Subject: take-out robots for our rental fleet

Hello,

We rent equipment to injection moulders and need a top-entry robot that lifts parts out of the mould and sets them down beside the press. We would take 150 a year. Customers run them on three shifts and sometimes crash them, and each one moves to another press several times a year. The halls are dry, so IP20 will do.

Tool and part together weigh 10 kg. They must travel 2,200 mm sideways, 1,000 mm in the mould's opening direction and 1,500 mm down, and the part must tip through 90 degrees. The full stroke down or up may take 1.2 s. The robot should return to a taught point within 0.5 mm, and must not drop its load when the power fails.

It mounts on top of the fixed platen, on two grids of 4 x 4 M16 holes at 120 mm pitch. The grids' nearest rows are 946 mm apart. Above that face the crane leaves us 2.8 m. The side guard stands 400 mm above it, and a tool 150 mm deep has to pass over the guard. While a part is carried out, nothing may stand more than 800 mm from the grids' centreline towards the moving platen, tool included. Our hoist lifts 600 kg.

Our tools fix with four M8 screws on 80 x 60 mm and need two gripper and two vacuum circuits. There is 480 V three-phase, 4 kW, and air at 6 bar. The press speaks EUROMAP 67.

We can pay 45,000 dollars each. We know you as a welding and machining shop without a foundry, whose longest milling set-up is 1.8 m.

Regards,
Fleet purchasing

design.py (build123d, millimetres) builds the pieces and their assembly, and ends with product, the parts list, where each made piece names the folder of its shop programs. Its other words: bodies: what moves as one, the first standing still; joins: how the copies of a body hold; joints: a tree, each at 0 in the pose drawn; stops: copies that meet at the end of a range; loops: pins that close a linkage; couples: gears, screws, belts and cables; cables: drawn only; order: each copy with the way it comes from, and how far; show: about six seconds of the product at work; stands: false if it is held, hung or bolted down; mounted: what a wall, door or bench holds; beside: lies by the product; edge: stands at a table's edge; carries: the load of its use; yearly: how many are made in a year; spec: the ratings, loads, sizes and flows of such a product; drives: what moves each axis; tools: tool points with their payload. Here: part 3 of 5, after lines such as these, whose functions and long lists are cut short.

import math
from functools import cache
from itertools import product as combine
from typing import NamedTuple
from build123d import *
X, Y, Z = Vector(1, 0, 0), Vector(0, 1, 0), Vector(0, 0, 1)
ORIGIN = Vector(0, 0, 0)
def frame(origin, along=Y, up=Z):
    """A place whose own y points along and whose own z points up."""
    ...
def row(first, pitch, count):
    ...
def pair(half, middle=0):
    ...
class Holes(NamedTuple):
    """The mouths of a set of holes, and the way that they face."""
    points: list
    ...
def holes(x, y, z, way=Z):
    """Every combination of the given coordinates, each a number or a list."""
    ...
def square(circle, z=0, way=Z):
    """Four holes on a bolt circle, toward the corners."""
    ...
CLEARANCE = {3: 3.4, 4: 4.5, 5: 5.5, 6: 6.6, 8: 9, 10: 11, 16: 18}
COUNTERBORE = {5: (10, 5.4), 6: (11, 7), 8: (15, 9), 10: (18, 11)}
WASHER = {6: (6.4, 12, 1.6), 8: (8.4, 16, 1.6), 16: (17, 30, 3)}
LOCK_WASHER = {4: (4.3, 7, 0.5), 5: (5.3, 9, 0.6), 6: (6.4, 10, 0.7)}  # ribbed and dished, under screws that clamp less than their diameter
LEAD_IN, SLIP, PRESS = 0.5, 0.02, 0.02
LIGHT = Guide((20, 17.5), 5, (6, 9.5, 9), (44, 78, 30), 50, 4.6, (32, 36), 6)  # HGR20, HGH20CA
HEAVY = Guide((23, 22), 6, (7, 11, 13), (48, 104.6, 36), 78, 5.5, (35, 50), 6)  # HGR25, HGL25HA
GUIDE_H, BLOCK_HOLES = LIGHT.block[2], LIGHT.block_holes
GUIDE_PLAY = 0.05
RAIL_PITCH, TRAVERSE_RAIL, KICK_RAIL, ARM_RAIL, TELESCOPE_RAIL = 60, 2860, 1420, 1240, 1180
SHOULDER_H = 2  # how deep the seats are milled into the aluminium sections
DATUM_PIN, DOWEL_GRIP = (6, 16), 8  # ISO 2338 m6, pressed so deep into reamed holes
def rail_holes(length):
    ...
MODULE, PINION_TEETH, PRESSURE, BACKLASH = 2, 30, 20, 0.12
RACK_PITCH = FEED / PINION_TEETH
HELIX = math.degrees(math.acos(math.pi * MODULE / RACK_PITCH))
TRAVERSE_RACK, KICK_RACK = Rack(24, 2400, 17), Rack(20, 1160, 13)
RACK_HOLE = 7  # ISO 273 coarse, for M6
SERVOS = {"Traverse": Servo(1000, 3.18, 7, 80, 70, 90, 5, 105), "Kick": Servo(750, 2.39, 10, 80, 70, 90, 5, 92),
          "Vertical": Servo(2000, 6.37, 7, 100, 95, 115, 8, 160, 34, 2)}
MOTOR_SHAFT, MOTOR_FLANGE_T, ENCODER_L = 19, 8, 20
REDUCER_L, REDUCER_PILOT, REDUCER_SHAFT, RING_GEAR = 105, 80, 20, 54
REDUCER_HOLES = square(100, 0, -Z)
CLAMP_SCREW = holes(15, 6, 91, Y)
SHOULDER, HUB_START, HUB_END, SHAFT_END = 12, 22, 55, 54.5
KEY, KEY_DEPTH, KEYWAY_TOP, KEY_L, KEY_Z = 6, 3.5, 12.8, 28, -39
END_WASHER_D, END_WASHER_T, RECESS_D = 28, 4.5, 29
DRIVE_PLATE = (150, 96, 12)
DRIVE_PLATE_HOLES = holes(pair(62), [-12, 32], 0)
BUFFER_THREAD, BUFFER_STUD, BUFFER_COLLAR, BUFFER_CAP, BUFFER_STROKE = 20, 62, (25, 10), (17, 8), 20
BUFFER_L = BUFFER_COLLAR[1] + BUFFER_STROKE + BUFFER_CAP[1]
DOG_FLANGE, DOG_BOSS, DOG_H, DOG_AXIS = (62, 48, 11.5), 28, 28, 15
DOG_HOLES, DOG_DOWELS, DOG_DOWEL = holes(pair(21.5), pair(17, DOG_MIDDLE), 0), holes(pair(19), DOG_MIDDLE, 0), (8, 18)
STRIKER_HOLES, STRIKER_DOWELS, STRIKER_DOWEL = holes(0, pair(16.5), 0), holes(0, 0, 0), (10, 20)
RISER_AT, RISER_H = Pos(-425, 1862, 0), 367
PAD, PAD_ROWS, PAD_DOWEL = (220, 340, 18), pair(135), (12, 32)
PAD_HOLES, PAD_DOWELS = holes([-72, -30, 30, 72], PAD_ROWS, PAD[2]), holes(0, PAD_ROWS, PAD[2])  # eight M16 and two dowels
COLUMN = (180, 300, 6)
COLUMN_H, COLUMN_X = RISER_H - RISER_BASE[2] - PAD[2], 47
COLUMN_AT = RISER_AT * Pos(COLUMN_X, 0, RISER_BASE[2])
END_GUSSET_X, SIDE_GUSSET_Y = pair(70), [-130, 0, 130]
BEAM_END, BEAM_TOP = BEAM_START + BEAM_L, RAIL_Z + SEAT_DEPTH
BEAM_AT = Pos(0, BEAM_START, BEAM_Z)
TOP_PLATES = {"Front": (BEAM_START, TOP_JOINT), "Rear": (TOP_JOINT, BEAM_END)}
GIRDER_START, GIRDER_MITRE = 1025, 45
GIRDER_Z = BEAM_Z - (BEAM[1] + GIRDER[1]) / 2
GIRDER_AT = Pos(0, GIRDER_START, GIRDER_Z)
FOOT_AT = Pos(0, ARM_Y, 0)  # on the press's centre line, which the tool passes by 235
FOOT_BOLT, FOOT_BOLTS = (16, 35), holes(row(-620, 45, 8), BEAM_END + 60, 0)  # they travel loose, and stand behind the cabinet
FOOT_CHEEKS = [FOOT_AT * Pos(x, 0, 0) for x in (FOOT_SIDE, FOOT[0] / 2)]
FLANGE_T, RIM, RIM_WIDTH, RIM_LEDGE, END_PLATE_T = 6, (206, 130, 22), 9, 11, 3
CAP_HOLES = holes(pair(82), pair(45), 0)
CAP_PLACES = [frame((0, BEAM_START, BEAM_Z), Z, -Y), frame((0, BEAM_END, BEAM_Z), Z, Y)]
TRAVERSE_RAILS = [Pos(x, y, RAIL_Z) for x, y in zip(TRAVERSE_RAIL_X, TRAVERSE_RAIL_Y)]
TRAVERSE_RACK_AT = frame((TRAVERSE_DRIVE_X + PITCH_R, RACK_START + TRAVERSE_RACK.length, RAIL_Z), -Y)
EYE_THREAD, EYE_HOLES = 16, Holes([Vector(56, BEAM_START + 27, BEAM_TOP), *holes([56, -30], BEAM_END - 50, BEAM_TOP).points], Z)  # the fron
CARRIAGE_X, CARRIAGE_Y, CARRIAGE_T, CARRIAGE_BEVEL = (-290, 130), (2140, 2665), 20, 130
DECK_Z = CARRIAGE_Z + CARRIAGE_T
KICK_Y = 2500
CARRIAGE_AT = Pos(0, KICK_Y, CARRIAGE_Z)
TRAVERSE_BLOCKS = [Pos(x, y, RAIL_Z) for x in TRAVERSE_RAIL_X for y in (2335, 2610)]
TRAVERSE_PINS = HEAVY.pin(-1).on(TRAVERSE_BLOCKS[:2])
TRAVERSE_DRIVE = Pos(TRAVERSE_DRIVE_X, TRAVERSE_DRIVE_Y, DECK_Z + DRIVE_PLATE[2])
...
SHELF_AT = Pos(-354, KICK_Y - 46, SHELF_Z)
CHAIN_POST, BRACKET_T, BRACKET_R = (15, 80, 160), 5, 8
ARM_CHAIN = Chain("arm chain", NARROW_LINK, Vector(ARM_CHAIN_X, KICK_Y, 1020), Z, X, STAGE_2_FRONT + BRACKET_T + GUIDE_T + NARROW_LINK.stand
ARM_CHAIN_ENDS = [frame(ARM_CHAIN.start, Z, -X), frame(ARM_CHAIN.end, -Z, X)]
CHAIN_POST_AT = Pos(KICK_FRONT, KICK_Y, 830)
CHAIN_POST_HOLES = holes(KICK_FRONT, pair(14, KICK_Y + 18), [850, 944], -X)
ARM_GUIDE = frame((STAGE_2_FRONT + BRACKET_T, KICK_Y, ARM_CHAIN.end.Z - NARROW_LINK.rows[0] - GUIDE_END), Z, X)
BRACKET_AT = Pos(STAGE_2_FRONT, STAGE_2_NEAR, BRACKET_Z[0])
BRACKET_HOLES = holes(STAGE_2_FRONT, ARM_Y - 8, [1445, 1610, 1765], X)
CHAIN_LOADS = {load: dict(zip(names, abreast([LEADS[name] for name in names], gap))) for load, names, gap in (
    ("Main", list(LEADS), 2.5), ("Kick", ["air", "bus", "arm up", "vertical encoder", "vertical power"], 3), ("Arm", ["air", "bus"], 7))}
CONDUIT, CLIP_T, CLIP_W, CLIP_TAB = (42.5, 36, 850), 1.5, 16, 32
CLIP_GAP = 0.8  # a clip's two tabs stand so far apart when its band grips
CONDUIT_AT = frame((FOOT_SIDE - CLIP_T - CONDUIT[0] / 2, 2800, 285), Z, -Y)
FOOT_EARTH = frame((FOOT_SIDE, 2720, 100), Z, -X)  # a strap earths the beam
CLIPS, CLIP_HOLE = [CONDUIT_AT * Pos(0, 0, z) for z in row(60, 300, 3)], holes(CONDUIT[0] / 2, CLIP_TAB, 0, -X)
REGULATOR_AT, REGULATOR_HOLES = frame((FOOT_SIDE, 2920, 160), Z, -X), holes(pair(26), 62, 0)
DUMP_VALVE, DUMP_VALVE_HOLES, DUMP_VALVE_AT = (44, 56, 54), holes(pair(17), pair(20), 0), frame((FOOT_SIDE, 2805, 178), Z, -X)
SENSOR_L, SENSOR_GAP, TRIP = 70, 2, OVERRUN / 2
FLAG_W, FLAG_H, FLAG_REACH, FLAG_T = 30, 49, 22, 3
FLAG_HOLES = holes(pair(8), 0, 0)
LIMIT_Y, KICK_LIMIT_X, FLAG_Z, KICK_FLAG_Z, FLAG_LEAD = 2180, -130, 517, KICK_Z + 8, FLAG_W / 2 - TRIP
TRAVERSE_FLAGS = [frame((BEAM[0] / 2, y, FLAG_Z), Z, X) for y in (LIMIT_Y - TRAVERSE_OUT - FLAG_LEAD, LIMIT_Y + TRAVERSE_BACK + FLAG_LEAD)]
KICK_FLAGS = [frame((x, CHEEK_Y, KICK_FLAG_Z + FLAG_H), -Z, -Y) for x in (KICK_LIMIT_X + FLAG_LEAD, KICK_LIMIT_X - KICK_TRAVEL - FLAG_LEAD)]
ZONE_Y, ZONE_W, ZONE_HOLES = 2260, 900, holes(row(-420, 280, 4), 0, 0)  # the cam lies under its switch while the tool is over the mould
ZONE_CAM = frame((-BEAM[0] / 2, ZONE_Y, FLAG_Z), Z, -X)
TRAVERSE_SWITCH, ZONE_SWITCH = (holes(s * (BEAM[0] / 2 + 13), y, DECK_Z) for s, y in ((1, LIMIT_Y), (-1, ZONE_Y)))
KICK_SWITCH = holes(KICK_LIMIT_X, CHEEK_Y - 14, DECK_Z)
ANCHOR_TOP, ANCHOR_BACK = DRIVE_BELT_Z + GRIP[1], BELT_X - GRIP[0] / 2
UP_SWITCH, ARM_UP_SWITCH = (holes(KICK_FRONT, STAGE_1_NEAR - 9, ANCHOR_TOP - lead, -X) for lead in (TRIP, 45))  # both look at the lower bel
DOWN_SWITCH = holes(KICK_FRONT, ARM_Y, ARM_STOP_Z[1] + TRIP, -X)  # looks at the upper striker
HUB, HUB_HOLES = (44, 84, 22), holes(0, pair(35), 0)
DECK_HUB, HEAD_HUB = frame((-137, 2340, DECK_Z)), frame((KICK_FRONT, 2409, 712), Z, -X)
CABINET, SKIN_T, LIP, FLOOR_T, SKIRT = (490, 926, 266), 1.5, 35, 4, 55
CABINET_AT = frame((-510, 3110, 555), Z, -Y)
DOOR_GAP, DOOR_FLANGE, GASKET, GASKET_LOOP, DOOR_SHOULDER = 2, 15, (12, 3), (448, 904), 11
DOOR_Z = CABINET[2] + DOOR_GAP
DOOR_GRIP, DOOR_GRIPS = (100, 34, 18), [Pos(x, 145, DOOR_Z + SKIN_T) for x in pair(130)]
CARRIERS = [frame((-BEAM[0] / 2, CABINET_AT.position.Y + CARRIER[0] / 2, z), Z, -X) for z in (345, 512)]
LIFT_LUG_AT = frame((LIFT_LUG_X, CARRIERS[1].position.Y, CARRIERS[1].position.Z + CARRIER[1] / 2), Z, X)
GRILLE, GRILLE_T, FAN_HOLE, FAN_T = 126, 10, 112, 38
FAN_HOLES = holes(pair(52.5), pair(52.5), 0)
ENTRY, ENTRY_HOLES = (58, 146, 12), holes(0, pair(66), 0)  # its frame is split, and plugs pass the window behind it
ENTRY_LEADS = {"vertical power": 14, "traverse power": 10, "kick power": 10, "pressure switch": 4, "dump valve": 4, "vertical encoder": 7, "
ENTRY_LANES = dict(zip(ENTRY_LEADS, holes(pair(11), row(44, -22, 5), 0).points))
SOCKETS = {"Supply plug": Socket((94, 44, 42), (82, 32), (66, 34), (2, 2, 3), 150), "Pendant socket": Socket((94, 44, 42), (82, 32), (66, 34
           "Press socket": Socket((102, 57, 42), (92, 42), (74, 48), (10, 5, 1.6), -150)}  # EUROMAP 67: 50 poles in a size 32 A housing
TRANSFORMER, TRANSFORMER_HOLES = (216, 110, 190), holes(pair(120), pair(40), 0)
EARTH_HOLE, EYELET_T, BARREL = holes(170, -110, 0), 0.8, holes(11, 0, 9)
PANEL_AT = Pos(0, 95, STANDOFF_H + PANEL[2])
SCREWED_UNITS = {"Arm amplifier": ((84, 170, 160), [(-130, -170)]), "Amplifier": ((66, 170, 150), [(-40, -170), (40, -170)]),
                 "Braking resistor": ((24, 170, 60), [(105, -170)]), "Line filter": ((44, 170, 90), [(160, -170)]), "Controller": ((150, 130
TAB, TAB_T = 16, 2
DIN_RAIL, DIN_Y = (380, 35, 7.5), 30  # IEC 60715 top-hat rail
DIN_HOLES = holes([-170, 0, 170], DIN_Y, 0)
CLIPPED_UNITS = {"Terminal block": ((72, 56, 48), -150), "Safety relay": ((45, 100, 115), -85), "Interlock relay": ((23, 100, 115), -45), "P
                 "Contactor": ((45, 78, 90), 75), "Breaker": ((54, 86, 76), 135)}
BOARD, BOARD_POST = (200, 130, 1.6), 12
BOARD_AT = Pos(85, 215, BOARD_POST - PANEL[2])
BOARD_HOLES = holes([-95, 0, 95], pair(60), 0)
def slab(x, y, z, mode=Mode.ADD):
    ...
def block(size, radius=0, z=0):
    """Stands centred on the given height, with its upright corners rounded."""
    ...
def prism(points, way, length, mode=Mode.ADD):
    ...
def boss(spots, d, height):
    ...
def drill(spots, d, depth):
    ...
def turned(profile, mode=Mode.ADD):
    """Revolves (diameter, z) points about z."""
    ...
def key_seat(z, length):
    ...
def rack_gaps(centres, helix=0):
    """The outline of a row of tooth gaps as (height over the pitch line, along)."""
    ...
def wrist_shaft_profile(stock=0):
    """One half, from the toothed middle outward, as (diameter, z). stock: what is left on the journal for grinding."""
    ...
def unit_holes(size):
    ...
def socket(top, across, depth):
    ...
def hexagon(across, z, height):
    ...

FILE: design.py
# Guides and racks
def rail_outline(guide, play=0):
    w, h = guide.rail
    half = [(w / 2, 0), (w / 2, h - 12.5), (w / 2 - 3, h - 9.5), (w / 2 - 3, h - 6.5), (w / 2, h - 4), (w / 2, h - 1.5), (w / 2 - 1.5, h)]
    outline = Face(Wire.make_polygon([(x, 0, z) for x, z in half] + [(-x, 0, z) for x, z in half[::-1]]))
    return Face(outline.outer_wire().offset_2d(play, Kind.INTERSECTION)) if play else outline


@cache
def make_rail(guide, length):
    height, (hole, bore, ledge) = guide.rail[1], guide.bores
    with BuildPart() as part:
        extrude(rail_outline(guide), length, dir=Y)
        drill(rail_holes(length).raised(height), hole, height)
        drill(rail_holes(length).raised(height), bore, height - ledge)
    return part.part


@cache
def make_guide_block(guide):
    width, length, height = guide.block
    with BuildPart() as part:
        slab(pair(width / 2), pair(guide.body / 2), (guide.skirt, height))
        slab(pair(width / 2 - 0.5), pair(length / 2), (guide.skirt, height - 1))
        extrude(rail_outline(guide, GUIDE_PLAY), length, dir=Y, both=True, mode=Mode.SUBTRACT)
        drill(guide.block_holes, guide.screw, guide.thread)
    return part.part


@cache
def make_rack(rack):
    skew = math.tan(math.radians(HELIX))
    gaps = rack_gaps(row(-RACK_PITCH, RACK_PITCH, round(rack.length / RACK_PITCH) + 3), HELIX)
    with BuildPart() as part:
        slab((-rack.back, MODULE), (0, rack.length), (0, rack.side))
        drill(rack.holes.raised(rack.side), RACK_HOLE, rack.side)
        drill(rack.holes.raised(rack.side), COUNTERBORE[6][0], rack.side - rack.seat)
        prism([(h, y + (rack.mesh + 1) * skew, -1) for h, y in gaps], Vector(0, -skew, 1).normalized(), 2 * rack.side, Mode.SUBTRACT)
    return part.part


# Servo motors and planetary reducers
def motor_room(servo):
    """Where the winding lies along the motor, and the rotor's diameter."""
    return 14, servo.length - servo.brake - 12, servo.flange * 0.45


def power_plug(axis):
    servo = SERVOS[axis]
    return Vector(-servo.flange / 2 - 26, 0, servo.length - 26)


def encoder_plug(axis):
    servo = SERVOS[axis]
    return Vector(-servo.flange / 2 - 10, 0, servo.length + ENCODER_L / 2)


@cache
def make_motor(axis):
    servo = SERVOS[axis]
    side, half, (start, end, _) = servo.flange, servo.flange / 2, motor_room(servo)
    with BuildPart() as part:
        with BuildSketch(Plane.XY.offset(MOTOR_FLANGE_T)):
            Rectangle(side - 2, side - 2)
            with GridLocations(side, side, 2, 2):
                RectangleRounded(side / 2.7, side / 2.7, side / 14, mode=Mode.SUBTRACT)
            for turn in (0, 90):
                with Locations(Rot(0, 0, turn)), GridLocations(side - 2, side / 6, 2, 3):
                    Rectangle(3, 3, mode=Mode.SUBTRACT)
        extrude(amount=servo.length - MOTOR_FLANGE_T)
        block((side, side, MOTOR_FLANGE_T), 5)
        boss(holes(0, 0, 0, -Z), servo.pilot - SLIP, 3)
        drill(square(servo.circle, MOTOR_FLANGE_T), CLEARANCE[servo.screw], MOTOR_FLANGE_T)
        plug = power_plug(axis)
        slab((-half - 10, 4 - half), pair(15), pair(15, plug.Z))
        boss(holes(-half - 10, 0, plug.Z, -X), 22, -plug.X - half - 10)
        turned([(0, -3), (MOTOR_SHAFT + 0.1, -3), (MOTOR_SHAFT + 0.1, start), (side - 12, start), (side - 12, end + servo.brake), (12.1, end + servo.brake), (12.1, servo.length), (0, servo.length)], Mode.SUBTRACT)
    return part.part


@cache
def make_winding(axis):
    start, end, rotor = motor_room(SERVOS[axis])
    with BuildPart() as part:
        turned([(d, z) for d in (rotor + 1, SERVOS[axis].flange - 12) for z in (start + 2, end - 2)[::1 if d == rotor + 1 else -1]])
    return part.part


@cache
def make_rotor(axis):
    servo = SERVOS[axis]
    start, end, d = motor_room(servo)
    stop = end + servo.brake - 0.1
    with BuildPart() as part:
        turned([(0, -35), (MOTOR_SHAFT - 1, -35), (MOTOR_SHAFT, -34.5), (MOTOR_SHAFT, start + 0.1), (24, start + 0.1), (24, start + 5), (d, start + 5), (d, end - 5), (18, end - 5), (18, stop),
                (12, stop), (12, servo.length + 5), (32, servo.length + 5), (32, servo.length + 7), (0, servo.length + 7)])
    return part.part


@cache
def make_encoder(axis):
    servo, plug = SERVOS[axis], encoder_plug(axis)
    d = servo.flange - 14
    with BuildPart() as part:
        boss(holes(0, 0, servo.length), d, ENCODER_L)
        fillet(part.edges().sort_by(Axis.Z)[-1], 4)
        boss(holes(plug.X, 0, plug.Z, X), 15, 22)
        drill(holes(0, 0, servo.length, -Z), d - 12, ENCODER_L - 6)
    return part.part


@cache
def make_brake():
    servo = SERVOS["Vertical"]
    end = motor_room(servo)[1]
    with BuildPart() as part:
        turned([(19, end + 2), (servo.flange - 20, end + 2), (servo.flange - 20, end + 12), (servo.flange - 12, end + 12), (servo.flange - 12, end + servo.brake), (19, end + servo.brake)])
    return part.part


@cache
def make_reducer(axis):
    servo = SERVOS[axis]
    side = max(servo.flange, 90)
    with BuildPart() as part:
        block((90, 90, 12), 8)
        turned([(0, -10), (REDUCER_PILOT - 1, -10), (REDUCER_PILOT - SLIP, -9.5), (REDUCER_PILOT - SLIP, 0), (82, 0), (82, 26), (80, 26), (80, 52), (82, 52), (82, 60), (70, 62), (70, 72), (0, 72)])
        block((side, side, REDUCER_L - 72), 5, 72)
        drill(REDUCER_HOLES, 6, 12)
        drill(square(servo.circle, REDUCER_L), servo.screw, 18)
        turned([(0, -10), (35.1, -10), (35.1, 2), (41, 2), (41, 8), (35.1, 8), (35.1, 20), (RING_GEAR + 0.2, 20), (RING_GEAR + 0.2, 52), (20.1, 52), (20.1, 55), (27, 55), (27, 59), (20.1, 59),
                (20.1, 63), (58, 63), (58, REDUCER_L - 4), (servo.pilot, REDUCER_L - 4), (servo.pilot, REDUCER_L), (0, REDUCER_L)], Mode.SUBTRACT)
        drill(CLAMP_SCREW.raised(side), 11, side)
    return part.part


def sun_diameter(axis):
    return RING_GEAR / (SERVOS[axis].ratio - 1)


@cache
def make_carrier(axis):
    sun, d = sun_diameter(axis), REDUCER_SHAFT - SLIP
    with BuildPart() as part:
        turned([(0, -SHAFT_END), (d - 1, -SHAFT_END), (d, LEAD_IN - SHAFT_END), (d, -SHOULDER), (35, -SHOULDER), (35, 2.1), (40, 2.1), (40, 7.9), (35, 7.9), (35, 21), (52, 21), (52, 28), (0, 28)])
        with Locations((0, 0, 38)), PolarLocations((RING_GEAR + sun) / 4, 3):
            Cylinder((RING_GEAR - sun) / 4 - 0.1, 18)  # the planets, without their teeth
            Cylinder(4, 22)
        key_seat(KEY_Z, KEY_L)
        drill(holes(0, 0, -SHAFT_END, -Z), 6, 16)
    return part.part


@cache
def make_sun(axis):
    sun = sun_diameter(axis)
    with BuildPart() as part:
        turned([(0, 29), (sun, 29), (sun, 52.2), (20, 52.2), (20, 55.1), (26, 55.1), (26, 58.9), (20, 58.9), (20, 64), (28, 64), (28, 82), (46, 82), (46, 100), (MOTOR_SHAFT, 100), (MOTOR_SHAFT, 68), (0, 68)])
        slab((0, 24), pair(0.75), (76, 100), Mode.SUBTRACT)
        drill(CLAMP_SCREW.raised(20), 9.5, 20)
        drill(CLAMP_SCREW, CLEARANCE[5], 6)
        drill(CLAMP_SCREW, 5, 30)
    return part.part


# Belts. The open belt is drawn as its straight run and its wrap
def belt_teeth(points):
    with Locations(*points):
        Circle(TOOTH_R)


@cache
def make_belt_run(length):
    """The land lies on x = 0, the teeth point to -x."""
    with BuildPart() as part:
        with BuildSketch():
            Rectangle(BELT_BACK, length, align=Align.MIN)
            belt_teeth([(TOOTH_R - BELT_TOOTH, y) for y in row(BELT_PITCH / 2, BELT_PITCH, length // BELT_PITCH)])
        extrude(amount=BELT_W / 2, both=True)
    return part.part


def band(inside, align):
    Circle(inside + BELT_BACK)
    Circle(inside, mode=Mode.SUBTRACT)
    Rectangle(4 * inside, 4 * inside, align=align, mode=Mode.INTERSECT)


@cache
def make_loop_belt():
    span, r = RETURN_Z[1] - RETURN_Z[0], LOOP_R - BELT_TOOTH + TOOTH_R
    with BuildPart() as part:
        with BuildSketch():
            SlotCenterToCenter(span, 2 * (LOOP_R + BELT_BACK), rotation=90)
            SlotCenterToCenter(span, 2 * LOOP_R, rotation=90, mode=Mode.SUBTRACT)
            belt_teeth([(x, y) for x in pair(r) for y in row((BELT_PITCH - span) / 2, BELT_PITCH, span // BELT_PITCH)])
            for s in (-1, 1):
                with Locations((0, s * span / 2)), PolarLocations(r, RETURN_TEETH // 2, s * 180 / RETURN_TEETH, s * 180):
                    Circle(TOOTH_R)
        extrude(amount=BELT_W / 2, both=True)
    return part.part


@cache
def make_belt_wrap():
    """The loop that the idlers draw round the drive pulley, about the pulley's axis."""
    reach, r, centres = IDLER_Y - PULLEY_Y, IDLER[0] / 2, PULLEY_R - BELT_TOOTH + TOOTH_R
    with BuildPart() as part:
        with BuildSketch():
            with Locations((IDLER_OFFSET, -reach)):
                Circle(r + BELT_BACK)
                Circle(r, mode=Mode.SUBTRACT)
            with Locations((IDLER_OFFSET, -reach)):
                Rectangle(2 * r, r, align=Align.MAX, mode=Mode.INTERSECT)
            with Locations((PULLEY_R, 0)):
                Rectangle(BELT_BACK, reach, align=(Align.MIN, Align.MAX))
            belt_teeth([(centres, -y) for y in row(6, BELT_PITCH, 2)])
            mirror(about=Plane.YZ)
            with BuildSketch():
                band(PULLEY_R, (Align.CENTER, Align.MIN))
                with PolarLocations(centres, 13, 90 - 6 * 360 / PULLEY_TEETH, 13 * 360 / PULLEY_TEETH):
                    Circle(TOOTH_R)
        extrude(amount=BELT_W / 2, both=True)
    return part.part


# Energy chains
def link_sides(link, y, eye=None, pin=None):
    """Both side plates over the stretch y, with a bored outer disc at one pivot and a pinned inner disc at the other."""
    r, outer, inner, middle = link.height / 2, link.width / 2, link.width / 2 - link.side, link.width / 2 - link.side / 2
    for s in (-1, 1):
        slab((s * inner, s * outer), y, pair(r))
        for pivot, (a, b) in ((eye, (inner, middle + 0.15)), (pin, (middle - 0.15, outer))):
            if pivot is not None:
                drill(holes(s * b, pivot, 0, X * s), link.height + 0.8, b - a)
        if eye is not None:
            boss(holes(s * (middle + 0.15), eye, 0, X * s), link.height, outer - middle - 0.15)
            slab((s * (middle + 0.15), s * outer), (eye, y[0]), pair(r))
            drill(holes(s * outer, eye, 0, X * s), link.height / 4 + 0.3, link.side / 2)
        if pin is not None:
            boss(holes(s * inner, pin, 0, X * s), link.height, middle - 0.15 - inner)
            slab((s * inner, s * (middle - 0.15)), (y[1], pin), pair(r))
            boss(holes(s * inner, pin, 0, X * s), link.height / 4, link.side - 0.5)


@cache
def make_link(link):
    gap, r = link.height / 5, link.height / 2
    with BuildPart() as part:
        link_sides(link, (gap, link.pitch - gap), 0, link.pitch)  # the back-stops lie inside the discs
        for s in (-1, 1):
            slab(pair(link.width / 2 - link.side), pair(9, link.pitch / 2), (s * (r - 6), s * (r - 2)))
    return part.part


@cache
def make_chain_end(link, sense):
    """The bracket with the pins (-1), where a chain begins, or with the eyes (1), where it ends."""
    gap, r = link.height / 5, link.height / 2
    with BuildPart() as part:
        link_sides(link, sorted((sense * gap, sense * link.tail)), *((0, None) if sense > 0 else (None, 0)))
        slab(pair(link.width / 2), (sense * (r + 4), sense * link.tail), (-link.stand, CHAIN_END_T - link.stand))
        drill(link.end_holes(sense).raised(CHAIN_END_T), CLEARANCE[5], CHAIN_END_T)
    return part.part


@cache
def make_cable_clamp(link, load):
    with BuildPart() as part:
        block((link.width - 2 * link.side, 2 * (link.stand - CHAIN_END_T), CLAMP_T))
        for offset, d in CHAIN_LOADS[load].values():
            drill(holes(offset, 0, CLAMP_T), d, CLAMP_T)
    return part.part


# Air equipment and switches
CYLINDER_PORTS = holes(-CYLINDER[0] / 2 - 16, 0, [16, 68], -X)
REED_SWITCHES = holes(-CYLINDER[0] / 2 - 2, 18, [24, 62], Z)
ISLAND_PORTS = holes([-12, 0, 12], -ISLAND[1] / 2 - 10, [18, 32], -Y)
COUPLER_PORTS = holes(row(-15, 10, 4), COUPLER[1] / 2 + 9, 16, Y)
HUB_PORTS = holes(pair(11), pair(14), HUB[2] + 14)


@cache
def make_cylinder():
    room = PISTON_T + CYLINDER_STROKE
    with BuildPart() as part:
        block(CYLINDER, 6)
        drill(TIE_HOLES.behind(0), CLEARANCE[8], CYLINDER[2])
        boss(holes(0, 0, 0, -Z), SLEEVE_D - SLIP, CYLINDER_PILOT)
        boss(CYLINDER_PORTS.raised(-16), 13, 16)
        for p in REED_SWITCHES.points:
            slab(pair(2, p.X), pair(3, p.Y), (p.Z - 22, p.Z))
        drill(holes(0, 0, CYLINDER_FLOOR + room), CYLINDER_BORE, room)
        drill(holes(0, 0, CYLINDER_FLOOR), ROD_D + 0.1, CYLINDER_FLOOR + CYLINDER_PILOT)
    return part.part


@cache
def make_piston():
    face = CYLINDER_FLOOR + SPARE_STROKE
    with BuildPart() as part:
        turned([(0, ROD_END), (ROD_D, ROD_END), (ROD_D, face), (CYLINDER_BORE - 0.1, face), (CYLINDER_BORE - 0.1, face + PISTON_T), (0, face + PISTON_T)])
        for s in (-1, 1):
            slab((s * ROD_FLATS / 2, s * ROD_D), pair(ROD_D), (ROD_END, ROD_END + ROD_OUT - CYLINDER_PILOT), Mode.SUBTRACT)
        drill(holes(0, 0, ROD_END, -Z), 10, 18)
    return part.part


@cache
def make_valve_island():
    width, length, height = ISLAND
    with BuildPart() as part:
        block((width, length + 50, 5), 3)
        block((width, length, height - 4), 2)
        with Locations((0, 0, height - 4)), GridLocations(0, 22, 1, 7):
            Box(width - 4, 18, 12)
        drill(ISLAND_HOLES.raised(5), CLEARANCE[5], 5)
        boss(ISLAND_PORTS.raised(-10), 10, 10)
        boss(holes(pair(11), length / 2, 25, Y), 14, 10)
    return part.part


@cache
def make_tool_coupler():
    with BuildPart() as part:
        block(COUPLER, 2)
        drill(COUPLER_HOLES.raised(COUPLER[2]), CLEARANCE[4], COUPLER[2])
        boss(COUPLER_PORTS.raised(-9), 9, 9)
        boss(COUPLER_PORTS.behind(COUPLER[1] + 9), 9, 9)
    return part.part


@cache
def make_regulator():
    with BuildPart() as part:
        slab(pair(34), (0, 72), (0, 3))
        slab(pair(27), (-5, 40), (0, 62))
        boss(holes(0, 40, 36, Y), 36, 34)
        boss(holes(0, -5, 34, -Y), 46, 95)
        boss(holes(0, 18, 62), 40, 16)
        for s in (-1, 1):
            boss(holes(s * 27, 18, 34, X * s), 18, 16)
        drill(REGULATOR_HOLES.raised(3), CLEARANCE[5], 3)
    return part.part


@cache
def make_dump_valve():
    width, length, height = DUMP_VALVE
    with BuildPart() as part:
        block((width, length, 3), 3)
        slab(pair(width / 2), pair(14), (0, height))
        slab(pair(11), (0, length / 2), (height - 30, height))
        boss(holes(0, -14, height - 20, -Y), 20, 40)
        for s in (-1, 1):
            boss(holes(s * width / 2, 0, height - 20, X * s), 18, 12)
        drill(DUMP_VALVE_HOLES.raised(3), CLEARANCE[5], 3)
    return part.part


@cache
def make_sensor():
    """The sensing face lies on z = 0."""
    with BuildPart() as part:
        boss(holes(0, 0, 0), 12, SENSOR_L)
        chamfer(part.edges().filter_by(GeomType.CIRCLE), LEAD_IN)
    return part.part


@cache
def make_distributor():
    with BuildPart() as part:
        block(HUB, 4)
        drill(HUB_HOLES.raised(HUB[2]), CLEARANCE[4], HUB[2])
        boss(HUB_PORTS.raised(-14), 14, 14)
    return part.part


# Cabinet fittings
@cache
def make_door_screw():
    """It takes a key, and its shoulder seats on the cabinet's lip when the seal is squeezed by a third."""
    with BuildPart() as part:
        boss(holes(0, 0, 0), 22, 8)
        fillet(part.edges().sort_by(Axis.Z)[-1], 2)
        socket(8, 5, 5)
        boss(holes(0, 0, 0, -Z), DOOR_SHOULDER, SKIN_T + DOOR_GAP)
        boss(holes(0, 0, 0, -Z), 6, 12)
    return part.part


@cache
def make_door_grip():
    width, height, depth = DOOR_GRIP
    with BuildPart() as part:
        block((width + 8, height + 8, 2), 8)
        block(DOOR_GRIP, 4, -depth)
        for s in (-1, 1):
            prism([(-width / 4, s * (height / 2 + v), -SKIN_T - z) for v, z in ((0, 0), (0.6, 0), (0, 5))], X, width / 2)
        with BuildSketch(Plane.XY.offset(2)):
            RectangleRounded(width - 4, height - 4, 2)
        extrude(amount=-depth, mode=Mode.SUBTRACT)
    return part.part


@cache
def make_gland():
    with BuildPart() as part:
        hexagon(15, 0, 3.5)
        turned([(0, -8), (12, -8), (12, 5.5), (16.7, 5.5), (16.7, 17), (12, 22), (0, 22)])
        Hole(3.25)
    return part.part


@cache
def make_door_seal():
    width, t = GASKET
    with BuildPart() as part:
        with BuildSketch(Plane.XY.offset(DOOR_Z)) as outline:
            RectangleRounded(*GASKET_LOOP, width + 2)
            RectangleRounded(GASKET_LOOP[0] - 2 * width, GASKET_LOOP[1] - 2 * width, 2, mode=Mode.SUBTRACT)
        extrude(amount=-t)
    return part.part


@cache
def make_grille():
    with BuildPart() as part:
        block((GRILLE, GRILLE, GRILLE_T), 3)
        chamfer(part.edges().group_by(Axis.Z)[-1], 2)
        for y in row(-44, 8, 12):
            prism([(-46, y + v, z) for v, z in ((2, 0), (6, 0), (0, GRILLE_T), (-4, GRILLE_T))], X, 92, Mode.SUBTRACT)
        drill(FAN_HOLES.behind(0), 4, GRILLE_T - 2)
    return part.part


@cache
def make_fan():
    with BuildPart() as part:
        block((120, 120, FAN_T), 5)
        drill(holes(0, 0, FAN_T), 114, FAN_T)
        drill(FAN_HOLES.raised(FAN_T), CLEARANCE[4], FAN_T)
        boss(holes(0, 0, 4), 48, FAN_T - 4)
        with Locations((0, 0, FAN_T - 2)), PolarLocations(40, 4):
            Box(38, 5, 4)
        with Locations((0, 0, 18)), PolarLocations(38, 7):
            Box(32, 30, 1.5, rotation=(40, 0, 0))
    return part.part


@cache
def make_socket(name):
    (length, width, height), _, window, (along, across, d), _ = plug = SOCKETS[name]
    with BuildPart() as part:
        block((length, width, 4), 4)
        block((length - 22, width - 2, height), 5)
        block((window[0] - 2, window[1] - 2, 14), 3, -14)
        slab(pair(window[0] / 2 - 3), pair(window[1] / 2 - 2), (height - 12, height), Mode.SUBTRACT)
        with Locations((0, 0, height - 12)), GridLocations((window[0] - 6) / (along + 1), (window[1] - 4) / (across + 1), along, across):
            Cylinder(d / 2, 9, align=(Align.CENTER, Align.CENTER, Align.MIN))
        drill(plug.holes.raised(4), CLEARANCE[4], 4)
    return part.part


@cache
def make_cable_entry():
    with BuildPart() as part:
        block(ENTRY, 3)
        for name, d in ENTRY_LEADS.items():
            drill(Holes([ENTRY_LANES[name]], -Z), d + 0.2, ENTRY[2])
        drill(ENTRY_HOLES.behind(0), 4, ENTRY[2] - 2)
    return part.part


@cache
def make_switch_handle():
    with BuildPart() as part:
        block((64, 64, 5), 4)
        boss(holes(0, 0, 5), 46, 10)
        block((12, 54, 28), 4)
        boss(holes(0, 0, 0, -Z), 22, 14)
        slab(pair(1.5), (0, 12.6), (-1.3, 0))
    return part.part


@cache
def make_stop_button():
    with BuildPart() as part:
        turned([(0, -14), (22, -14), (22, 0), (30, 0), (30, 12), (20, 12), (20, 20), (40, 22), (40, 28), (28, 33), (0, 34)])
    return part.part


@cache
def make_contact_block(size):
    with BuildPart() as part:
        block(size, 3)
        drill(holes(0, 0, 0, -Z), 22, 15)
    return part.part


@cache
def make_transformer():
    width, depth, height = TRANSFORMER
    with BuildPart() as part:
        block((width + 44, depth, 4), 3)
        slab(pair(width / 2), pair(28), (4, height - 20))
        with BuildSketch(Plane.XY.offset(40)):
            with GridLocations(width / 3, 0, 3, 1):
                RectangleRounded(width / 3 - 4, depth, 18)
        extrude(amount=height - 96)
        slab(pair(70), pair(16), (height - 20, height))
        drill(TRANSFORMER_HOLES.raised(4), CLEARANCE[6], 4)
    return part.part


@cache
def make_screwed_unit(name):
    width, height, depth = size = SCREWED_UNITS[name][0]
    with BuildPart() as part:
        block((width, height + 2 * TAB, TAB_T), 2)
        block(size, 2)
        drill(unit_holes(size).raised(TAB_T), CLEARANCE[4], TAB_T)
        if "mplifier" in name:
            for x in row(8 - width / 2, 8, 3):
                slab(pair(2.5, x), pair(height / 2), (8, 60), Mode.SUBTRACT)
            for y, length in ((-50, 44), (0, 16), (28, 16), (60, 30)):
                slab(pair(9), pair(length / 2, y), (depth, depth + 8))
    return part.part


@cache
def make_din_rail():
    length, width, height = DIN_RAIL
    with BuildPart() as part:
        slab(pair(length / 2), pair(13.5), (0, height))
        slab(pair(length / 2), pair(width / 2), (height - 1, height))
        slab(pair(length / 2), pair(12.5), (1, height), Mode.SUBTRACT)
        drill(DIN_HOLES.at(Pos(0, -DIN_Y, 1)), 5, 1)
    return part.part


@cache
def make_clipped_unit(name):
    (width, height, depth), (_, rail, top) = CLIPPED_UNITS[name][0], DIN_RAIL
    with BuildPart() as part:
        slab(pair(width / 2), pair(height / 2), (top, depth * 0.7))
        slab(pair(width / 2), pair(min(height / 2 - 8, 30)), (top, depth))
        for s in (-1, 1):
            prism([(-width / 2, s * (rail / 2 + v), top + z) for v, z in ((0.1, 0), (1.6, 0), (1.6, -5), (0.6, -5), (-0.5, -1.1), (0.1, -1.1))], X, width)
    return part.part


# Where each copy goes, on which body, and in which order
PLACES, BODIES, STANDARD, PRESSED = {}, {"frame": []}, {}, []


def fit(body, piece, *places):
    """Notes copies of a piece, and gives their names."""
    known = PLACES.setdefault(piece, [])
    names = [f"{piece}-{len(known) + k + 1}" for k in range(len(places))]
    known += places
    BODIES.setdefault(body, []).extend(names)
    return names


def copy_at(piece, place):
    """The name of the copy that lies nearest to a place."""
    return f"{piece}-{PLACES[piece].index(min(PLACES[piece], key=lambda known: (known.position - place.position).length)) + 1}"


def put(names, way=None, travel=60, **more):
    return {"put": names, **({"from": list(way), "travel": travel} if way is not None else {}), **more}


def group(name, steps, way=None, travel=60, **more):
    return [{"group": name, "steps": steps}, put(["@" + name], way, travel, **more)]


def way_of(place, local=Z):
    return Plane(place).from_local_coords(local) - place.position


def screws(body, d, length, spots, kind="Screw", travel=None):
    name = f"{kind} M{d}x{length}"
    STANDARD[name] = {"Screw": "ISO4762", "Button screw": "ISO7380", "Countersunk screw": "ISO10642"}[kind] + f" M{d}x{length}"
    return put(fit(body, name, *spots.places), spots.way, travel or length + 12)


def buttons(body, d, length, spots):
    return screws(body, d, length, spots, "Button screw")


def through_door(step, *more):
    """The step's way in leads through the cabinet's open front."""
    return {"put": step["put"], "path": [list(Vector(step["from"]) * step["travel"]), *map(list, more), [0, -CABINET[2] - 30, 0]]}


def with_washers(body, d, length, spots):
    return [put(fit(body, f"Washer M{d}", *spots.places), spots.way, 10), screws(body, d, length, spots.raised(WASHER[d][2]))]


def locked(body, d, length, spots, kind="Button screw", travel=None):
    """Short screws, each on a dished lock washer that keeps its preload."""
    return [put(fit(body, f"Lock washer M{d}", *spots.places), spots.way, travel or length + 12), screws(body, d, length, spots.raised(LOCK_WASHER[d][2]), kind, travel)]


def dowels(body, size, spots, base, depth=DOWEL_GRIP):
    """Pins that are pressed into the base."""
    names = fit(body, "Dowel {}x{}".format(*size), *spots.raised(-depth).places)
    PRESSED.extend((name, f"{base}-1") for name in names)
    return put(names, spots.way, size[1] + 12)


def rails(body, piece, guide, length, places, screw):
    return [put(fit(body, piece, *places), way_of(places[0]), 30), screws(body, guide.screw, screw, rail_holes(length).raised(guide.bores[2]).on(places))]


def buffer(body, place, height=DOG_AXIS):
    spot = holes(0, -BUFFER_L, height, Y).at(place)
    return put(fit(body, "Buffer", *spot.places), spot.way, BUFFER_STUD + 5)


def dog(body, base, place, slid=None):
    """A block goes on to its dowels with its buffer in it; one that has to be slid into place is dowelled there."""
    name, pins = f"buffer block {len(PLACES.get('Buffer block', [])) + 1}", dowels(body, DOG_DOWEL, DOG_DOWELS.at(place), base)
    steps = group(name, [put(fit(body, "Buffer block", place)), buffer(body, place)], slid or way_of(place), 120 if slid else 40)
    return [*([*steps, pins] if slid else [pins, *steps]), *locked(body, 6, 16, DOG_HOLES.raised(DOG_FLANGE[2] - COUNTERBORE[6][1]).at(place), "Screw")]


def strikers(body, base, *places):
    return [dowels(body, STRIKER_DOWEL, STRIKER_DOWELS.on(places), base), put(fit(body, "Striker", *places), way_of(places[0]), 20),
            screws(body, 8, 30, STRIKER_HOLES.raised(DOG_H - COUNTERBORE[8][1]).on(places))]


def switch(body, piece, spot, face):
    """A switch is screwed in until its face lies so far over the hole's mouth, and locked with a nut. Below the mouth it looks down the hole."""
    head = spot.raised(face) if face < 0 else spot.raised(face).behind(0)
    return [put(fit(body, piece, *head.places), spot.way, SENSOR_L), put(fit(body, "Nut M12", *spot.places), spot.way, SENSOR_L)]


def bearing(size, inner, outer, place, way):
    return put(fit(inner, f"Inner ring {size}", place) + fit(outer, f"Outer ring {size}", place), way, 70)


def end_washer(body, place):
    return [put(fit(body, "End washer", place), way_of(place), 70), screws(body, 6, 16, holes(0, 0, END_WASHER_T).at(place), "Countersunk screw", 80)]


def reducer(axis, body, place):
    name = axis.lower()
    return fit(body, f"{axis} reducer", place) + fit(f"{name} output", f"{axis} carrier", place) + fit(f"{name} rotor", f"{axis} sun", place)


def output(axis, names, place):
    body, down = f"{axis.lower()} output", way_of(place, -Z)
    return [put(fit(body, "Shaft spacer", place * Pos(0, 0, -HUB_START)), down), put(fit(body, "Key 28", place * Pos(0, 0, KEY_Z)), way_of(place, X), 10),
            put(names, down), *end_washer(body, place * frame((0, 0, -HUB_END), Y, -Z))]


def motor(axis, body, place):
    servo, rotor, at = SERVOS[axis], f"{axis.lower()} rotor", place * Pos(0, 0, REDUCER_L)
    parts = [name for piece in ("motor", "winding", "encoder", *["brake"] * bool(servo.brake)) for name in fit(body, f"{axis} {piece}", at)]
    return [put(parts + fit(rotor, f"{axis} rotor", at), way_of(place)), screws(body, servo.screw, 20, square(servo.circle, MOTOR_FLANGE_T).at(at)),
            screws(rotor, 5, 20, CLAMP_SCREW.at(place), travel=80)]


def rack_drive(axis, place, away):
    """Reducer, plate, pinion and motor are built on the bench, lowered beside the rack and pushed into mesh."""
    steps = [put(reducer(axis, "carriage", place)), put(fit("carriage", "Drive plate", place), -Z, 80),
             *locked("carriage", 6, 16, REDUCER_HOLES.raised(DRIVE_PLATE[2] - COUNTERBORE[6][1]).at(place), "Screw"), *output(axis, fit(f"{axis.lower()} output", "Pinion", place), place), *motor(axis, "carriage", place)]
    return [*group(f"{axis.lower()} drive", steps, path=[list(away * 5), [0, 0, 260]]), *with_washers("carriage", 8, 30, DRIVE_PLATE_HOLES.at(place))]


def roller_on(body, name, piece, cap, collar, place):
    up, seat_at = way_of(place), place * Pos(0, 0, collar)
    steps = [put(fit(name, piece, seat_at)), bearing(ROLLER_BEARING, body, name, seat_at, -up), put(fit(body, "Bearing spacer", seat_at * Pos(0, 0, ROLLER_DEPTH)), up, 40),
             bearing(ROLLER_BEARING, body, name, seat_at * Pos(0, 0, ROLLER_W - ROLLER_DEPTH), up)]
    return [*group(name, steps, up), put(fit(body, cap, seat_at * Pos(0, 0, ROLLER_W)), up, 15)]


def jack(place):
    return [put(fit("first stage", "Jack block", place), way_of(place), 20), screws("first stage", 5, 20, JACK_HOLES.raised(JACK[2]).at(place)),
            screws("first stage", 5, 40, holes(0, 0, JACK_AXIS, -Y).at(place))]


def flags(body, places):
    return [put(fit(body, "Flag", *places), way_of(places[0]), 20), *locked(body, 5, 10, FLAG_HOLES.raised(FLAG_T).on(places))]


def distributor(body, place):
    return [put(fit(body, "Distributor", place), way_of(place), 40), screws(body, 4, 30, HUB_HOLES.raised(HUB[2]).at(place))]


def chain_end(body, chain, size, sense, place, screw):
    return [put(fit(body, f"{size} chain {'start' if sense < 0 else 'end'}", place), way_of(place), 20),
            buttons(body, 5, screw, chain.link.end_holes(sense).raised(CHAIN_END_T).at(place))]


def lock_nuts(body, spots):
    return put(fit(body, "Lock nut M5", *spots.places), spots.way, 15)


def earthing(place):
    """A serrated washer bites through the paint, under a lug."""
    return [put(fit("frame", "Lock washer", place), way_of(place), 15), put(fit("frame", "Earth lug", place * Pos(0, 0, EYELET_T)), way_of(place), 15)]


def link_body(chain, k):
    return f"{chain.name} {k + 1}"


def links(chain, size):
    """The links are snapped on to each other's pins, for which "threaded" is the nearest word."""
    return [put(fit(link_body(chain, k), f"{size} chain link", place), in_place="threaded") for k, place in enumerate(chain.places)]


def riser_steps():
    stand = lambda x, y, out: COLUMN_AT * Plane((x, y, 0), x_dir=out, z_dir=out.cross(Z)).location
    return [put(fit("frame", "Riser base", RISER_AT)), put(fit("frame", "Riser column", COLUMN_AT), Z),
            put(fit("frame", "End gusset", *[stand(x, s * COLUMN[1] / 2, Y * s) for s in (-1, 1) for x in END_GUSSET_X]), Z, 340),
            put(fit("frame", "Side gusset", *[stand(-COLUMN[0] / 2, y, -X) for y in SIDE_GUSSET_Y]), Z, 340),
            put(fit("frame", "Riser pad", COLUMN_AT * Pos(0, 0, COLUMN_H)), Z)]

def beam_steps():
    nose = GIRDER_AT * Plane.XZ.rotated((GIRDER_MITRE, 0, 0)).location * Pos(0, -2, 0)
    steps = [put(fit("frame", "Foot plate", FOOT_AT), Z), put(fit("frame", "Foot column", FOOT_AT * Pos(0, 0, PAD[2])), Z), put(fit("frame", "Girder", GIRDER_AT), Z),
             put(fit("frame", "Foot cheek", *FOOT_CHEEKS), Z, 400), put(fit("frame", "Girder nose", nose), -Y), put(fit("frame", "Girder end", frame((0, BEAM_END, GIRDER_Z), Z, Y)), Y),
             put(fit("frame", "Beam", BEAM_AT), Z), *[put(fit("frame", f"{end} top plate", Pos(0, start, BEAM_TOP)), Z) for end, (start, _) in TOP_PLATES.items()],
             *[put(fit("frame", "Beam flange", place), way_of(place)) for place in CAP_PLACES], put(fit("frame", "Cabinet carrier", *CARRIERS), -X),
             put(fit("frame", "Lifting lug", LIFT_LUG_AT), Z), put(fit("frame", "Buffer lug", *LUGS), Z),
             dowels("frame", PAD_DOWEL, PAD_DOWELS.at(FOOT_AT), "Foot plate", PAD[2]), put(fit("frame", "Foot bolt", *FOOT_BOLTS.places), Z)]  # on site the dowels are driven on into the pad
    steps += rails("frame", "Traverse rail", HEAVY, TRAVERSE_RAIL, TRAVERSE_RAILS, 25)
    steps += [put(fit("frame", "Traverse rack", TRAVERSE_RACK_AT), Z), screws("frame", 6, 30, TRAVERSE_RACK.holes.raised(TRAVERSE_RACK.seat).at(TRAVERSE_RACK_AT)),
              put(fit("carriage", "Traverse block", *TRAVERSE_BLOCKS), Y, 820), *flags("frame", TRAVERSE_FLAGS), *[buffer("frame", place, LUG_AXIS) for place in LUGS],
              put(fit("frame", "Zone cam", ZONE_CAM), -X), *locked("frame", 5, 10, ZONE_HOLES.raised(FLAG_T).at(ZONE_CAM)), put(fit("frame", "Eye bolt", *EYE_HOLES.places[1:]), Z)]
    for place in CAP_PLACES:
        rim = place * Pos(0, 0, FLANGE_T)
        steps += [put(fit("frame", "End rim", rim), way_of(rim)), put(fit("frame", "End plate", rim * Pos(0, 0, RIM_LEDGE)), way_of(rim)),
                  buttons("frame", 6, 20, CAP_HOLES.raised(RIM_LEDGE + END_PLATE_T).at(rim))]
    steps += [put(fit("frame", "Hanger", *HANGERS), Z, 320), buttons("frame", 6, 16, HANGER_HOLES.raised(HANGER_T).on(HANGERS))]
    for k, place in enumerate(TRAY_STRIPS):
        steps += group(f"tray strip {k + 1}", [put(fit("frame", "Tray strip", place)), put(fit("frame", "Tray stud", *TRAY_STUDS.behind(0).at(place).places), Z, 25)], Z)
    conduit = [put(fit("frame", "Conduit", CONDUIT_AT)), put(fit("frame", "Conduit clip", *CLIPS), Y, CONDUIT[2])]
    return steps + [lock_nuts("frame", TRAY_STUDS.behind(TRAY_T + HANGER_T).on(TRAY_STRIPS)), *group("conduit", conduit, -X), buttons("frame", 5, 8, CLIP_HOLE.raised(CLIP_GAP + CLIP_T).on(CLIPS)),
                    put(fit("frame", "Filter regulator", REGULATOR_AT), -X), *locked("frame", 5, 10, REGULATOR_HOLES.raised(3).at(REGULATOR_AT)),
                    put(fit("frame", "Dump valve", DUMP_VALVE_AT), -X), *locked("frame", 5, 10, DUMP_VALVE_HOLES.raised(3).at(DUMP_VALVE_AT)),
                    *earthing(FOOT_EARTH), buttons("frame", 5, 10, holes(0, 0, 2 * EYELET_T).at(FOOT_EARTH))]


def kick_beam_steps():
    body = "kick beam"
    return [put(fit(body, "Kick beam", KICK_AT)), *rails(body, "Kick rail", LIGHT, KICK_RAIL, KICK_RAILS, 20), put(fit(body, "Kick rack", KICK_RACK_AT), Z, 160),
            screws(body, 6, 25, KICK_RACK.holes.raised(KICK_RACK.seat).at(KICK_RACK_AT)), *dog(body, "Kick beam", KICK_REAR_DOG),
            *flags(body, KICK_FLAGS), put(fit(body, "Kick cover", Pos(KICK_REAR, KICK_Y, KICK_Z)), -X, 100), *locked(body, 5, 10, COVER_HOLES.raised(COVER_T)),
            put(fit(body, "Chain guide", KICK_GUIDE), Z), *locked(body, 5, 10, GUIDE_HOLES.raised(GUIDE_T).at(KICK_GUIDE)),
            put(fit(body, "Window grommet", *[Pos(p) for p in KICK_WINDOWS.points]), Z, 15), put(fit("carriage", "Guide block", *KICK_BLOCKS), X, 450)]


def carriage_steps():
    """On the bench the carriage is screwed to blocks that are on the kick beam's rails already; then both are lowered on to the traverse blocks."""
    body, sunk = "carriage", lambda d: CARRIAGE_T - COUNTERBORE[d][1]
    deck = [put(fit(body, "Carriage", CARRIAGE_AT)), *[dowels(body, DATUM_PIN, spots, "Carriage") for spots in (TRAVERSE_PINS, KICK_PINS)],
            put(fit(body, "Drive post", *DRIVE_POSTS), Z), screws(body, 8, 25, POST_HOLES.behind(sunk(8)).on(DRIVE_POSTS)),
            *dog(body, "Carriage", KICK_HOME_DOG), *strikers(body, "Carriage", DECK_STRIKER),
            *switch(body, "Sensor", TRAVERSE_SWITCH, FLAG_Z + FLAG_H + SENSOR_GAP - DECK_Z), *switch(body, "Safety sensor", ZONE_SWITCH, FLAG_Z + FLAG_H + SENSOR_GAP - DECK_Z),
            *switch(body, "Sensor", KICK_SWITCH, KICK_FLAG_Z - SENSOR_GAP - DECK_Z), *distributor(body, DECK_HUB)]
    trough = [put(fit(body, "Trough", TROUGH_AT)), *chain_end(body, MAIN_CHAIN, "Wide", 1, MAIN_CHAIN_ENDS[1], 14), lock_nuts(body, WIDE_LINK.end_holes(1).at(MAIN_CHAIN_ENDS[1]).behind(TROUGH_T))]
    bench = [*kick_beam_steps(), *group("deck", deck, -Z, 150), screws(body, 5, 20, BLOCK_HOLES.raised(sunk(5)).on(KICK_BLOCKS)),
             *group("trough", trough, -X, 160), *locked(body, 6, 16, TROUGH_HOLES.raised(TROUGH_T))]
    mast = [put(fit(body, "Mast foot", MAST_FOOT_AT)), put(fit(body, "Mast", MAST_AT), Z), put(fit(body, "Mast shelf", SHELF_AT), Z, 80)]
    return [*group("carriage", bench, Z, 150), screws(body, HEAVY.screw, 18, HEAVY.block_holes.raised(sunk(HEAVY.screw)).on(TRAVERSE_BLOCKS)),
            *rack_drive("Traverse", TRAVERSE_DRIVE, -X), *rack_drive("Kick", KICK_DRIVE, Y),
            put(fit(body, "Pinion guard", PINION_GUARD_AT), Y), *locked(body, 4, 8, PINION_GUARD_HOLES.raised(PINION_GUARD[2]).on(DRIVE_POSTS)),
            *group("mast", mast, Z, 80), screws(body, 8, 25, MAST_HOLES.raised(MAST_FOOT[2]).at(MAST_FOOT_AT))]


def head_steps():
    body, sunk, nuts = "kick beam", lambda d: HEAD_T - COUNTERBORE[d][1], IDLER_HOLES.behind(HEAD_T)
    pulley = [put(fit("vertical output", "Pulley hub", VERTICAL_DRIVE)), put(fit("vertical output", "Drive pulley", VERTICAL_DRIVE), X), bearing("6907", "vertical output", body, OUTER_AT, X)]
    bench = [put(fit(body, "Head plate", HEAD_AT)), dowels(body, DATUM_PIN, ARM_PINS, "Head plate"), put(fit(body, "Head cheek", CHEEK_AT), -X), screws(body, 6, 25, CHEEK_END_HOLES.raised(sunk(6))),
             *[step for place in ARM_DOGS for step in dog(body, "Head plate", place)],
             *switch(body, "Sensor", UP_SWITCH, KICK_FRONT - ANCHOR_BACK + SENSOR_GAP), *switch(body, "Safety sensor", ARM_UP_SWITCH, KICK_FRONT - ANCHOR_BACK + SENSOR_GAP),
             *switch(body, "Sensor", DOWN_SWITCH, KICK_FRONT - ARM_SEAT + DOG_H + SENSOR_GAP),
             put(fit(body, "Idler axle", *IDLER_HOLES.places), X), put(fit(body, "Washer M16", *nuts.places), -X, 30), put(fit(body, "Nut M16", *nuts.raised(WASHER[16][2]).places), -X, 30),
             put(reducer("Vertical", body, VERTICAL_DRIVE), -X, 80), screws(body, 6, 25, REDUCER_HOLES.raised(sunk(6)).at(VERTICAL_DRIVE)),
             {"group": "drive pulley", "steps": pulley}, *output("Vertical", ["@drive pulley"], VERTICAL_DRIVE), *motor("Vertical", body, VERTICAL_DRIVE)]
    return [*group("head", bench, X, 400), screws(body, 10, 35, HEAD_BOLTS.raised(sunk(10))), screws(body, 6, 20, CHEEK_SIDE_HOLES.raised(CHEEK_T))]


def first_stage_steps():
    """The stage is offered to the head with its blocks on its rails; they are screwed from behind, before anything covers their screws."""
    body, head = "first stage", "kick beam"
    bench = [put(fit(body, "First stage", STAGE_1_AT)), put(fit(body, "Guide block", *TELESCOPE_BLOCKS), X),
             screws(body, 5, 14, BLOCK_HOLES.raised(STAGE_1_WALLS[0] - SHOULDER_H).on(TELESCOPE_BLOCKS), travel=90), *dog(body, "First stage", TELESCOPE_DOGS[0]),
             *rails(body, "Arm rail", LIGHT, ARM_RAIL, ARM_RAILS, 20), *strikers(body, "First stage", *ARM_STRIKERS),
             dowels(body, DOG_DOWEL, ANCHOR_DOWEL.at(ANCHORS[0]), "First stage"), put(fit(body, "Belt anchor", *ANCHORS), -Y), *with_washers(body, 6, 20, ANCHOR_HOLES.raised(GRIP[2]).on(ANCHORS)),
             put(fit(body, "Pulley plate", *RETURN_PLATES), Y), *with_washers(body, 6, 25, RETURN_PLATE_HOLES.raised(RETURN_PLATE[2]).on(RETURN_PLATES)), *jack(JACKS[0]), *jack(JACKS[1])]
    for name, plate in zip(("lower pulley", "upper pulley"), RETURN_PLATES):
        top = plate * Pos(0, 0, RETURN_PLATE[2])
        bench += [put(fit(body, "Return axle", top), Y, 20), *roller_on(body, name, "Return pulley", "Axle cap", RETURN_COLLAR, top),
                  *locked(body, 6, 12, holes(0, 0, RETURN_COLLAR + ROLLER_W + AXLE_CAP_T).at(top), "Screw")]
    bench += [put(fit(head, "Guide block", *ARM_BLOCKS), -Z, 450)]
    lower, upper = (screws(head, 5, 20, BLOCK_HOLES.raised(HEAD_T - COUNTERBORE[5][1]).on(ARM_BLOCKS[k::2]))["put"] for k in (0, 1))
    return [*group("first stage", bench, X, 200), *[put(names, path=[[-32, 0, 0], [0, 0, z]]) for names, z in ((lower, -200), (upper, 200))],
            put(fit(head, "Chain post", CHAIN_POST_AT), -X), screws(head, 6, 30, CHAIN_POST_HOLES.raised(CHAIN_POST[0])), *strikers(head, "Head cheek", CHEEK_STRIKER), *distributor(head, HEAD_HUB)]


def wrist_steps():
    """The rack is tightened on the rod on the bench; the shaft is slid into mesh last."""
    body, shaft = "second stage", WRIST_AT * frame(ORIGIN, Z, -Y)
    ram = [put(fit(body, "Wrist cylinder", CYLINDER_AT) + fit("wrist piston", "Wrist piston", CYLINDER_AT)), put(fit("wrist piston", "Wrist rack", SLEEVE_AT * Pos(0, 0, WRIST_RACK_TOP)), -Z, 20)]
    steps = [put(fit(body, "Wrist housing", WRIST_AT)), put(fit(body, "Rack sleeve", SLEEVE_AT), Z, 125), *group("ram", ram, Z, 120), put(fit(body, "Wrist adapter", STAGE_2_AT), Z),
             screws(body, 8, 120, TIE_HOLES.raised(-COUNTERBORE[8][1]).at(STAGE_2_AT)), put(fit("wrist", "Wrist shaft", shaft), -Y, 120)]
    for k, spot in enumerate(STOP_HOLES):
        head = spot.raised(FLAP_REACH - STOP_HEAD[1] - spot.points[0].dot(spot.way)).at(WRIST_AT)
        steps += group(f"stop screw {k + 1}", [put(fit(body, "Stop screw", *head.places)), put(fit(body, "Nut M8", *spot.at(WRIST_AT).places), -spot.way, 30)], spot.way, 35)
    for s in (-1, 1):
        side = WRIST_AT * frame(ORIGIN, Z, Y * s)
        lid = side * Pos(0, 0, CYLINDER[1] / 2)
        steps += [bearing("6205", "wrist", body, side * Pos(0, 0, WRIST_BEARING_Y), Y * s), put(fit(body, "Bearing lid", lid), Y * s),
                  screws(body, 4, 12, square(LID_CIRCLE, LID_T).at(lid), "Countersunk screw"),
                  put(fit("wrist", "Key 18", shaft * Pos(0, 0, -s * (FLAP_Y + wrist_shaft_profile()[-1][1]) / 2)), X, 10),
                  put(fit("wrist", "Flap cheek", shaft * Pos(0, 0, FLAP_Y if s < 0 else -FLAP_Y - FLAP_T)), Y * s), *end_washer("wrist", side * Pos(0, 0, FLAP_Y + FLAP_T))]
    return steps + [put(fit("wrist", "Tool plate", TOOL_AT), -Z), *locked("wrist", 6, 16, FLAP_HOLES.raised(-COUNTERBORE[6][1]).at(TOOL_AT), "Screw"),
                    put(fit(body, "Tool coupler", COUPLER_AT), -X), screws(body, 4, 35, COUPLER_HOLES.raised(COUPLER[2]).at(COUPLER_AT))]


def arm_steps():
    body, stage = "second stage", "first stage"
    steps = [put(fit("kick beam", "Belt post", HEAD_GRIP * Pos(0, 0, BELT_BACK + BELT_POST_H)), Y, 80)]
    loop = fit(stage, "Loop belt", frame((STAGE_1_X, LOOP_Y, sum(RETURN_Z) / 2), Z, -Y))
    clamp = lambda place: GRIP_HOLES.behind(GRIP[2]).at(place)
    steps += [put(loop, in_place="wound"), put(fit("kick beam", "Belt grip", HEAD_GRIP), path=[[8, 0, 0], [0, 80, 0]]), screws("kick beam", 5, 60, clamp(HEAD_GRIP), travel=75)]
    bench = [put(fit(body, "Second stage", STAGE_2_AT)), *rails(body, "Telescope rail", LIGHT, TELESCOPE_RAIL, [TELESCOPE_RAIL_AT], 16), *strikers(body, "Second stage", TELESCOPE_STRIKER),
             put(fit(body, "Valve island", ISLAND_AT), Y), screws(body, 5, 12, ISLAND_HOLES.raised(5).at(ISLAND_AT)), put(fit(body, "Inlet grommet", *HOSE_IN.places), HOSE_IN.way, 15)]
    steps += [*group("second stage", bench, path=[[0, 0, 380], [100, 0, 0]]), put(fit(body, "Outlet grommet", *HOSE_OUT.places), path=[[-15, 0, 0], [0, 0, -100]]),
              *dog(stage, "First stage", TELESCOPE_DOGS[1], slid=Z), put(fit(body, "Tow block", TOW_AT), Y, 100), screws(body, 6, 25, TOW_HOLES.raised(TOW_FOOT)),
              put(fit(body, "Belt grip", TOW_GRIP), path=[[-8, 0, 0], [0, 80, 0]]), screws(body, 5, 25, clamp(TOW_GRIP)),
              put(fit(body, "Chain bracket", BRACKET_AT), X), *locked(body, 6, 16, BRACKET_HOLES.raised(BRACKET_T)),
              put(fit(body, "Chain guide", ARM_GUIDE), X), *locked(body, 5, 8, GUIDE_HOLES.raised(GUIDE_T).at(ARM_GUIDE)),
              *group("wrist", wrist_steps(), -Z), screws(body, 6, 20, SPIGOT_HOLES)]
    return steps


def belt_steps():
    body, steps = "kick beam", []
    for name, place in zip(("lower idler", "upper idler"), IDLER_HOLES.places):
        steps += roller_on(body, name, "Idler", "Axle ring", IDLER_COLLAR, place)
    belt = fit("first stage", "Drive belt run", frame((BELT_X, BELT_Y, DRIVE_BELT_Z), Z, -X)) + fit(body, "Drive belt wrap", VERTICAL_DRIVE * Pos(0, 0, KICK_FRONT - BELT_X))
    covers = [place * Pos(0, 0, BELT_BACK - BELT_SQUEEZE + BELT_COVER_T) for place in ANCHORS]
    return steps + [put(belt, in_place="threaded"), put(fit("first stage", "Belt cover", *covers), -Y, 30), screws("first stage", 5, 16, GRIP_HOLES.on(covers)),
                    put(fit(body, "Bearing plate", OUTER_AT), X, 30), *locked(body, 6, 16, IDLER_HOLES.raised(IDLER_COLLAR + ROLLER_W + AXLE_CAP_T + OUTER[2]), "Screw"),
                    put(fit(body, "Belt guard", OUTER_AT), -Y, 120), *locked(body, 4, 8, GUARD_HOLES.raised(GUARD[2]).at(OUTER_AT))]


CHAIN_RUNS = [("Main", MAIN_CHAIN, ("frame", "carriage")), ("Kick", KICK_CHAIN, ("carriage", "kick beam")), ("Arm", ARM_CHAIN, ("kick beam", "second stage"))]


def chain_steps():
    clamps = [put(fit(body, f"{load} cable clamp", place), -chain.along, 15) for load, chain, bodies in CHAIN_RUNS for body, place in zip(bodies, chain.clamps)]
    clamps[1] = put(clamps[1]["put"], path=[[0, 300, 0], [-300, 0, 0]])  # along the trough, under the carriage
    clamps[4] = put(clamps[4]["put"], path=[[0, 0, -8], [-80, 0, 0]])  # over the chain post's screws
    return [*chain_end("frame", MAIN_CHAIN, "Wide", -1, MAIN_CHAIN_ENDS[0], 14), lock_nuts("frame", WIDE_LINK.end_holes(-1).at(MAIN_CHAIN_ENDS[0]).behind(TRAY_T)),
            *chain_end("carriage", KICK_CHAIN, "Narrow", -1, KICK_CHAIN_ENDS[0], 8), *chain_end("kick beam", KICK_CHAIN, "Narrow", 1, KICK_CHAIN_ENDS[1], 12),
            *chain_end("kick beam", ARM_CHAIN, "Narrow", -1, ARM_CHAIN_ENDS[0], 12), *chain_end("second stage", ARM_CHAIN, "Narrow", 1, ARM_CHAIN_ENDS[1], 10),
            *links(MAIN_CHAIN, "Wide"), *links(KICK_CHAIN, "Narrow"), *links(ARM_CHAIN, "Narrow"), *clamps]


def panel_steps():
    at = CABINET_AT * PANEL_AT
    board = at * BOARD_AT
    steps = [put(fit("frame", "Back panel", at)), put(fit("frame", "Standoff M3", *BOARD_HOLES.raised(-BOARD_POST).at(board).places), Y, 20),
             put(fit("frame", "Relay board", board), -Y), screws("frame", 3, 8, BOARD_HOLES.raised(BOARD[2]).at(board)),
             put(fit("frame", "DIN rail", at * Pos(0, DIN_Y, 0)), -Y), *locked("frame", 4, 8, DIN_HOLES.raised(1).at(at))]
    for name, (size, spots) in SCREWED_UNITS.items():
        places = [at * Pos(*p) for p in spots]
        steps += [put(fit("frame", name, *places), -Y, 180), *locked("frame", 4, 8, unit_holes(size).raised(TAB_T).on(places))]
    return steps + [put(fit("frame", name, at * Pos(x, DIN_Y, 0)), -Y, 180) for name, (_, x) in CLIPPED_UNITS.items()]
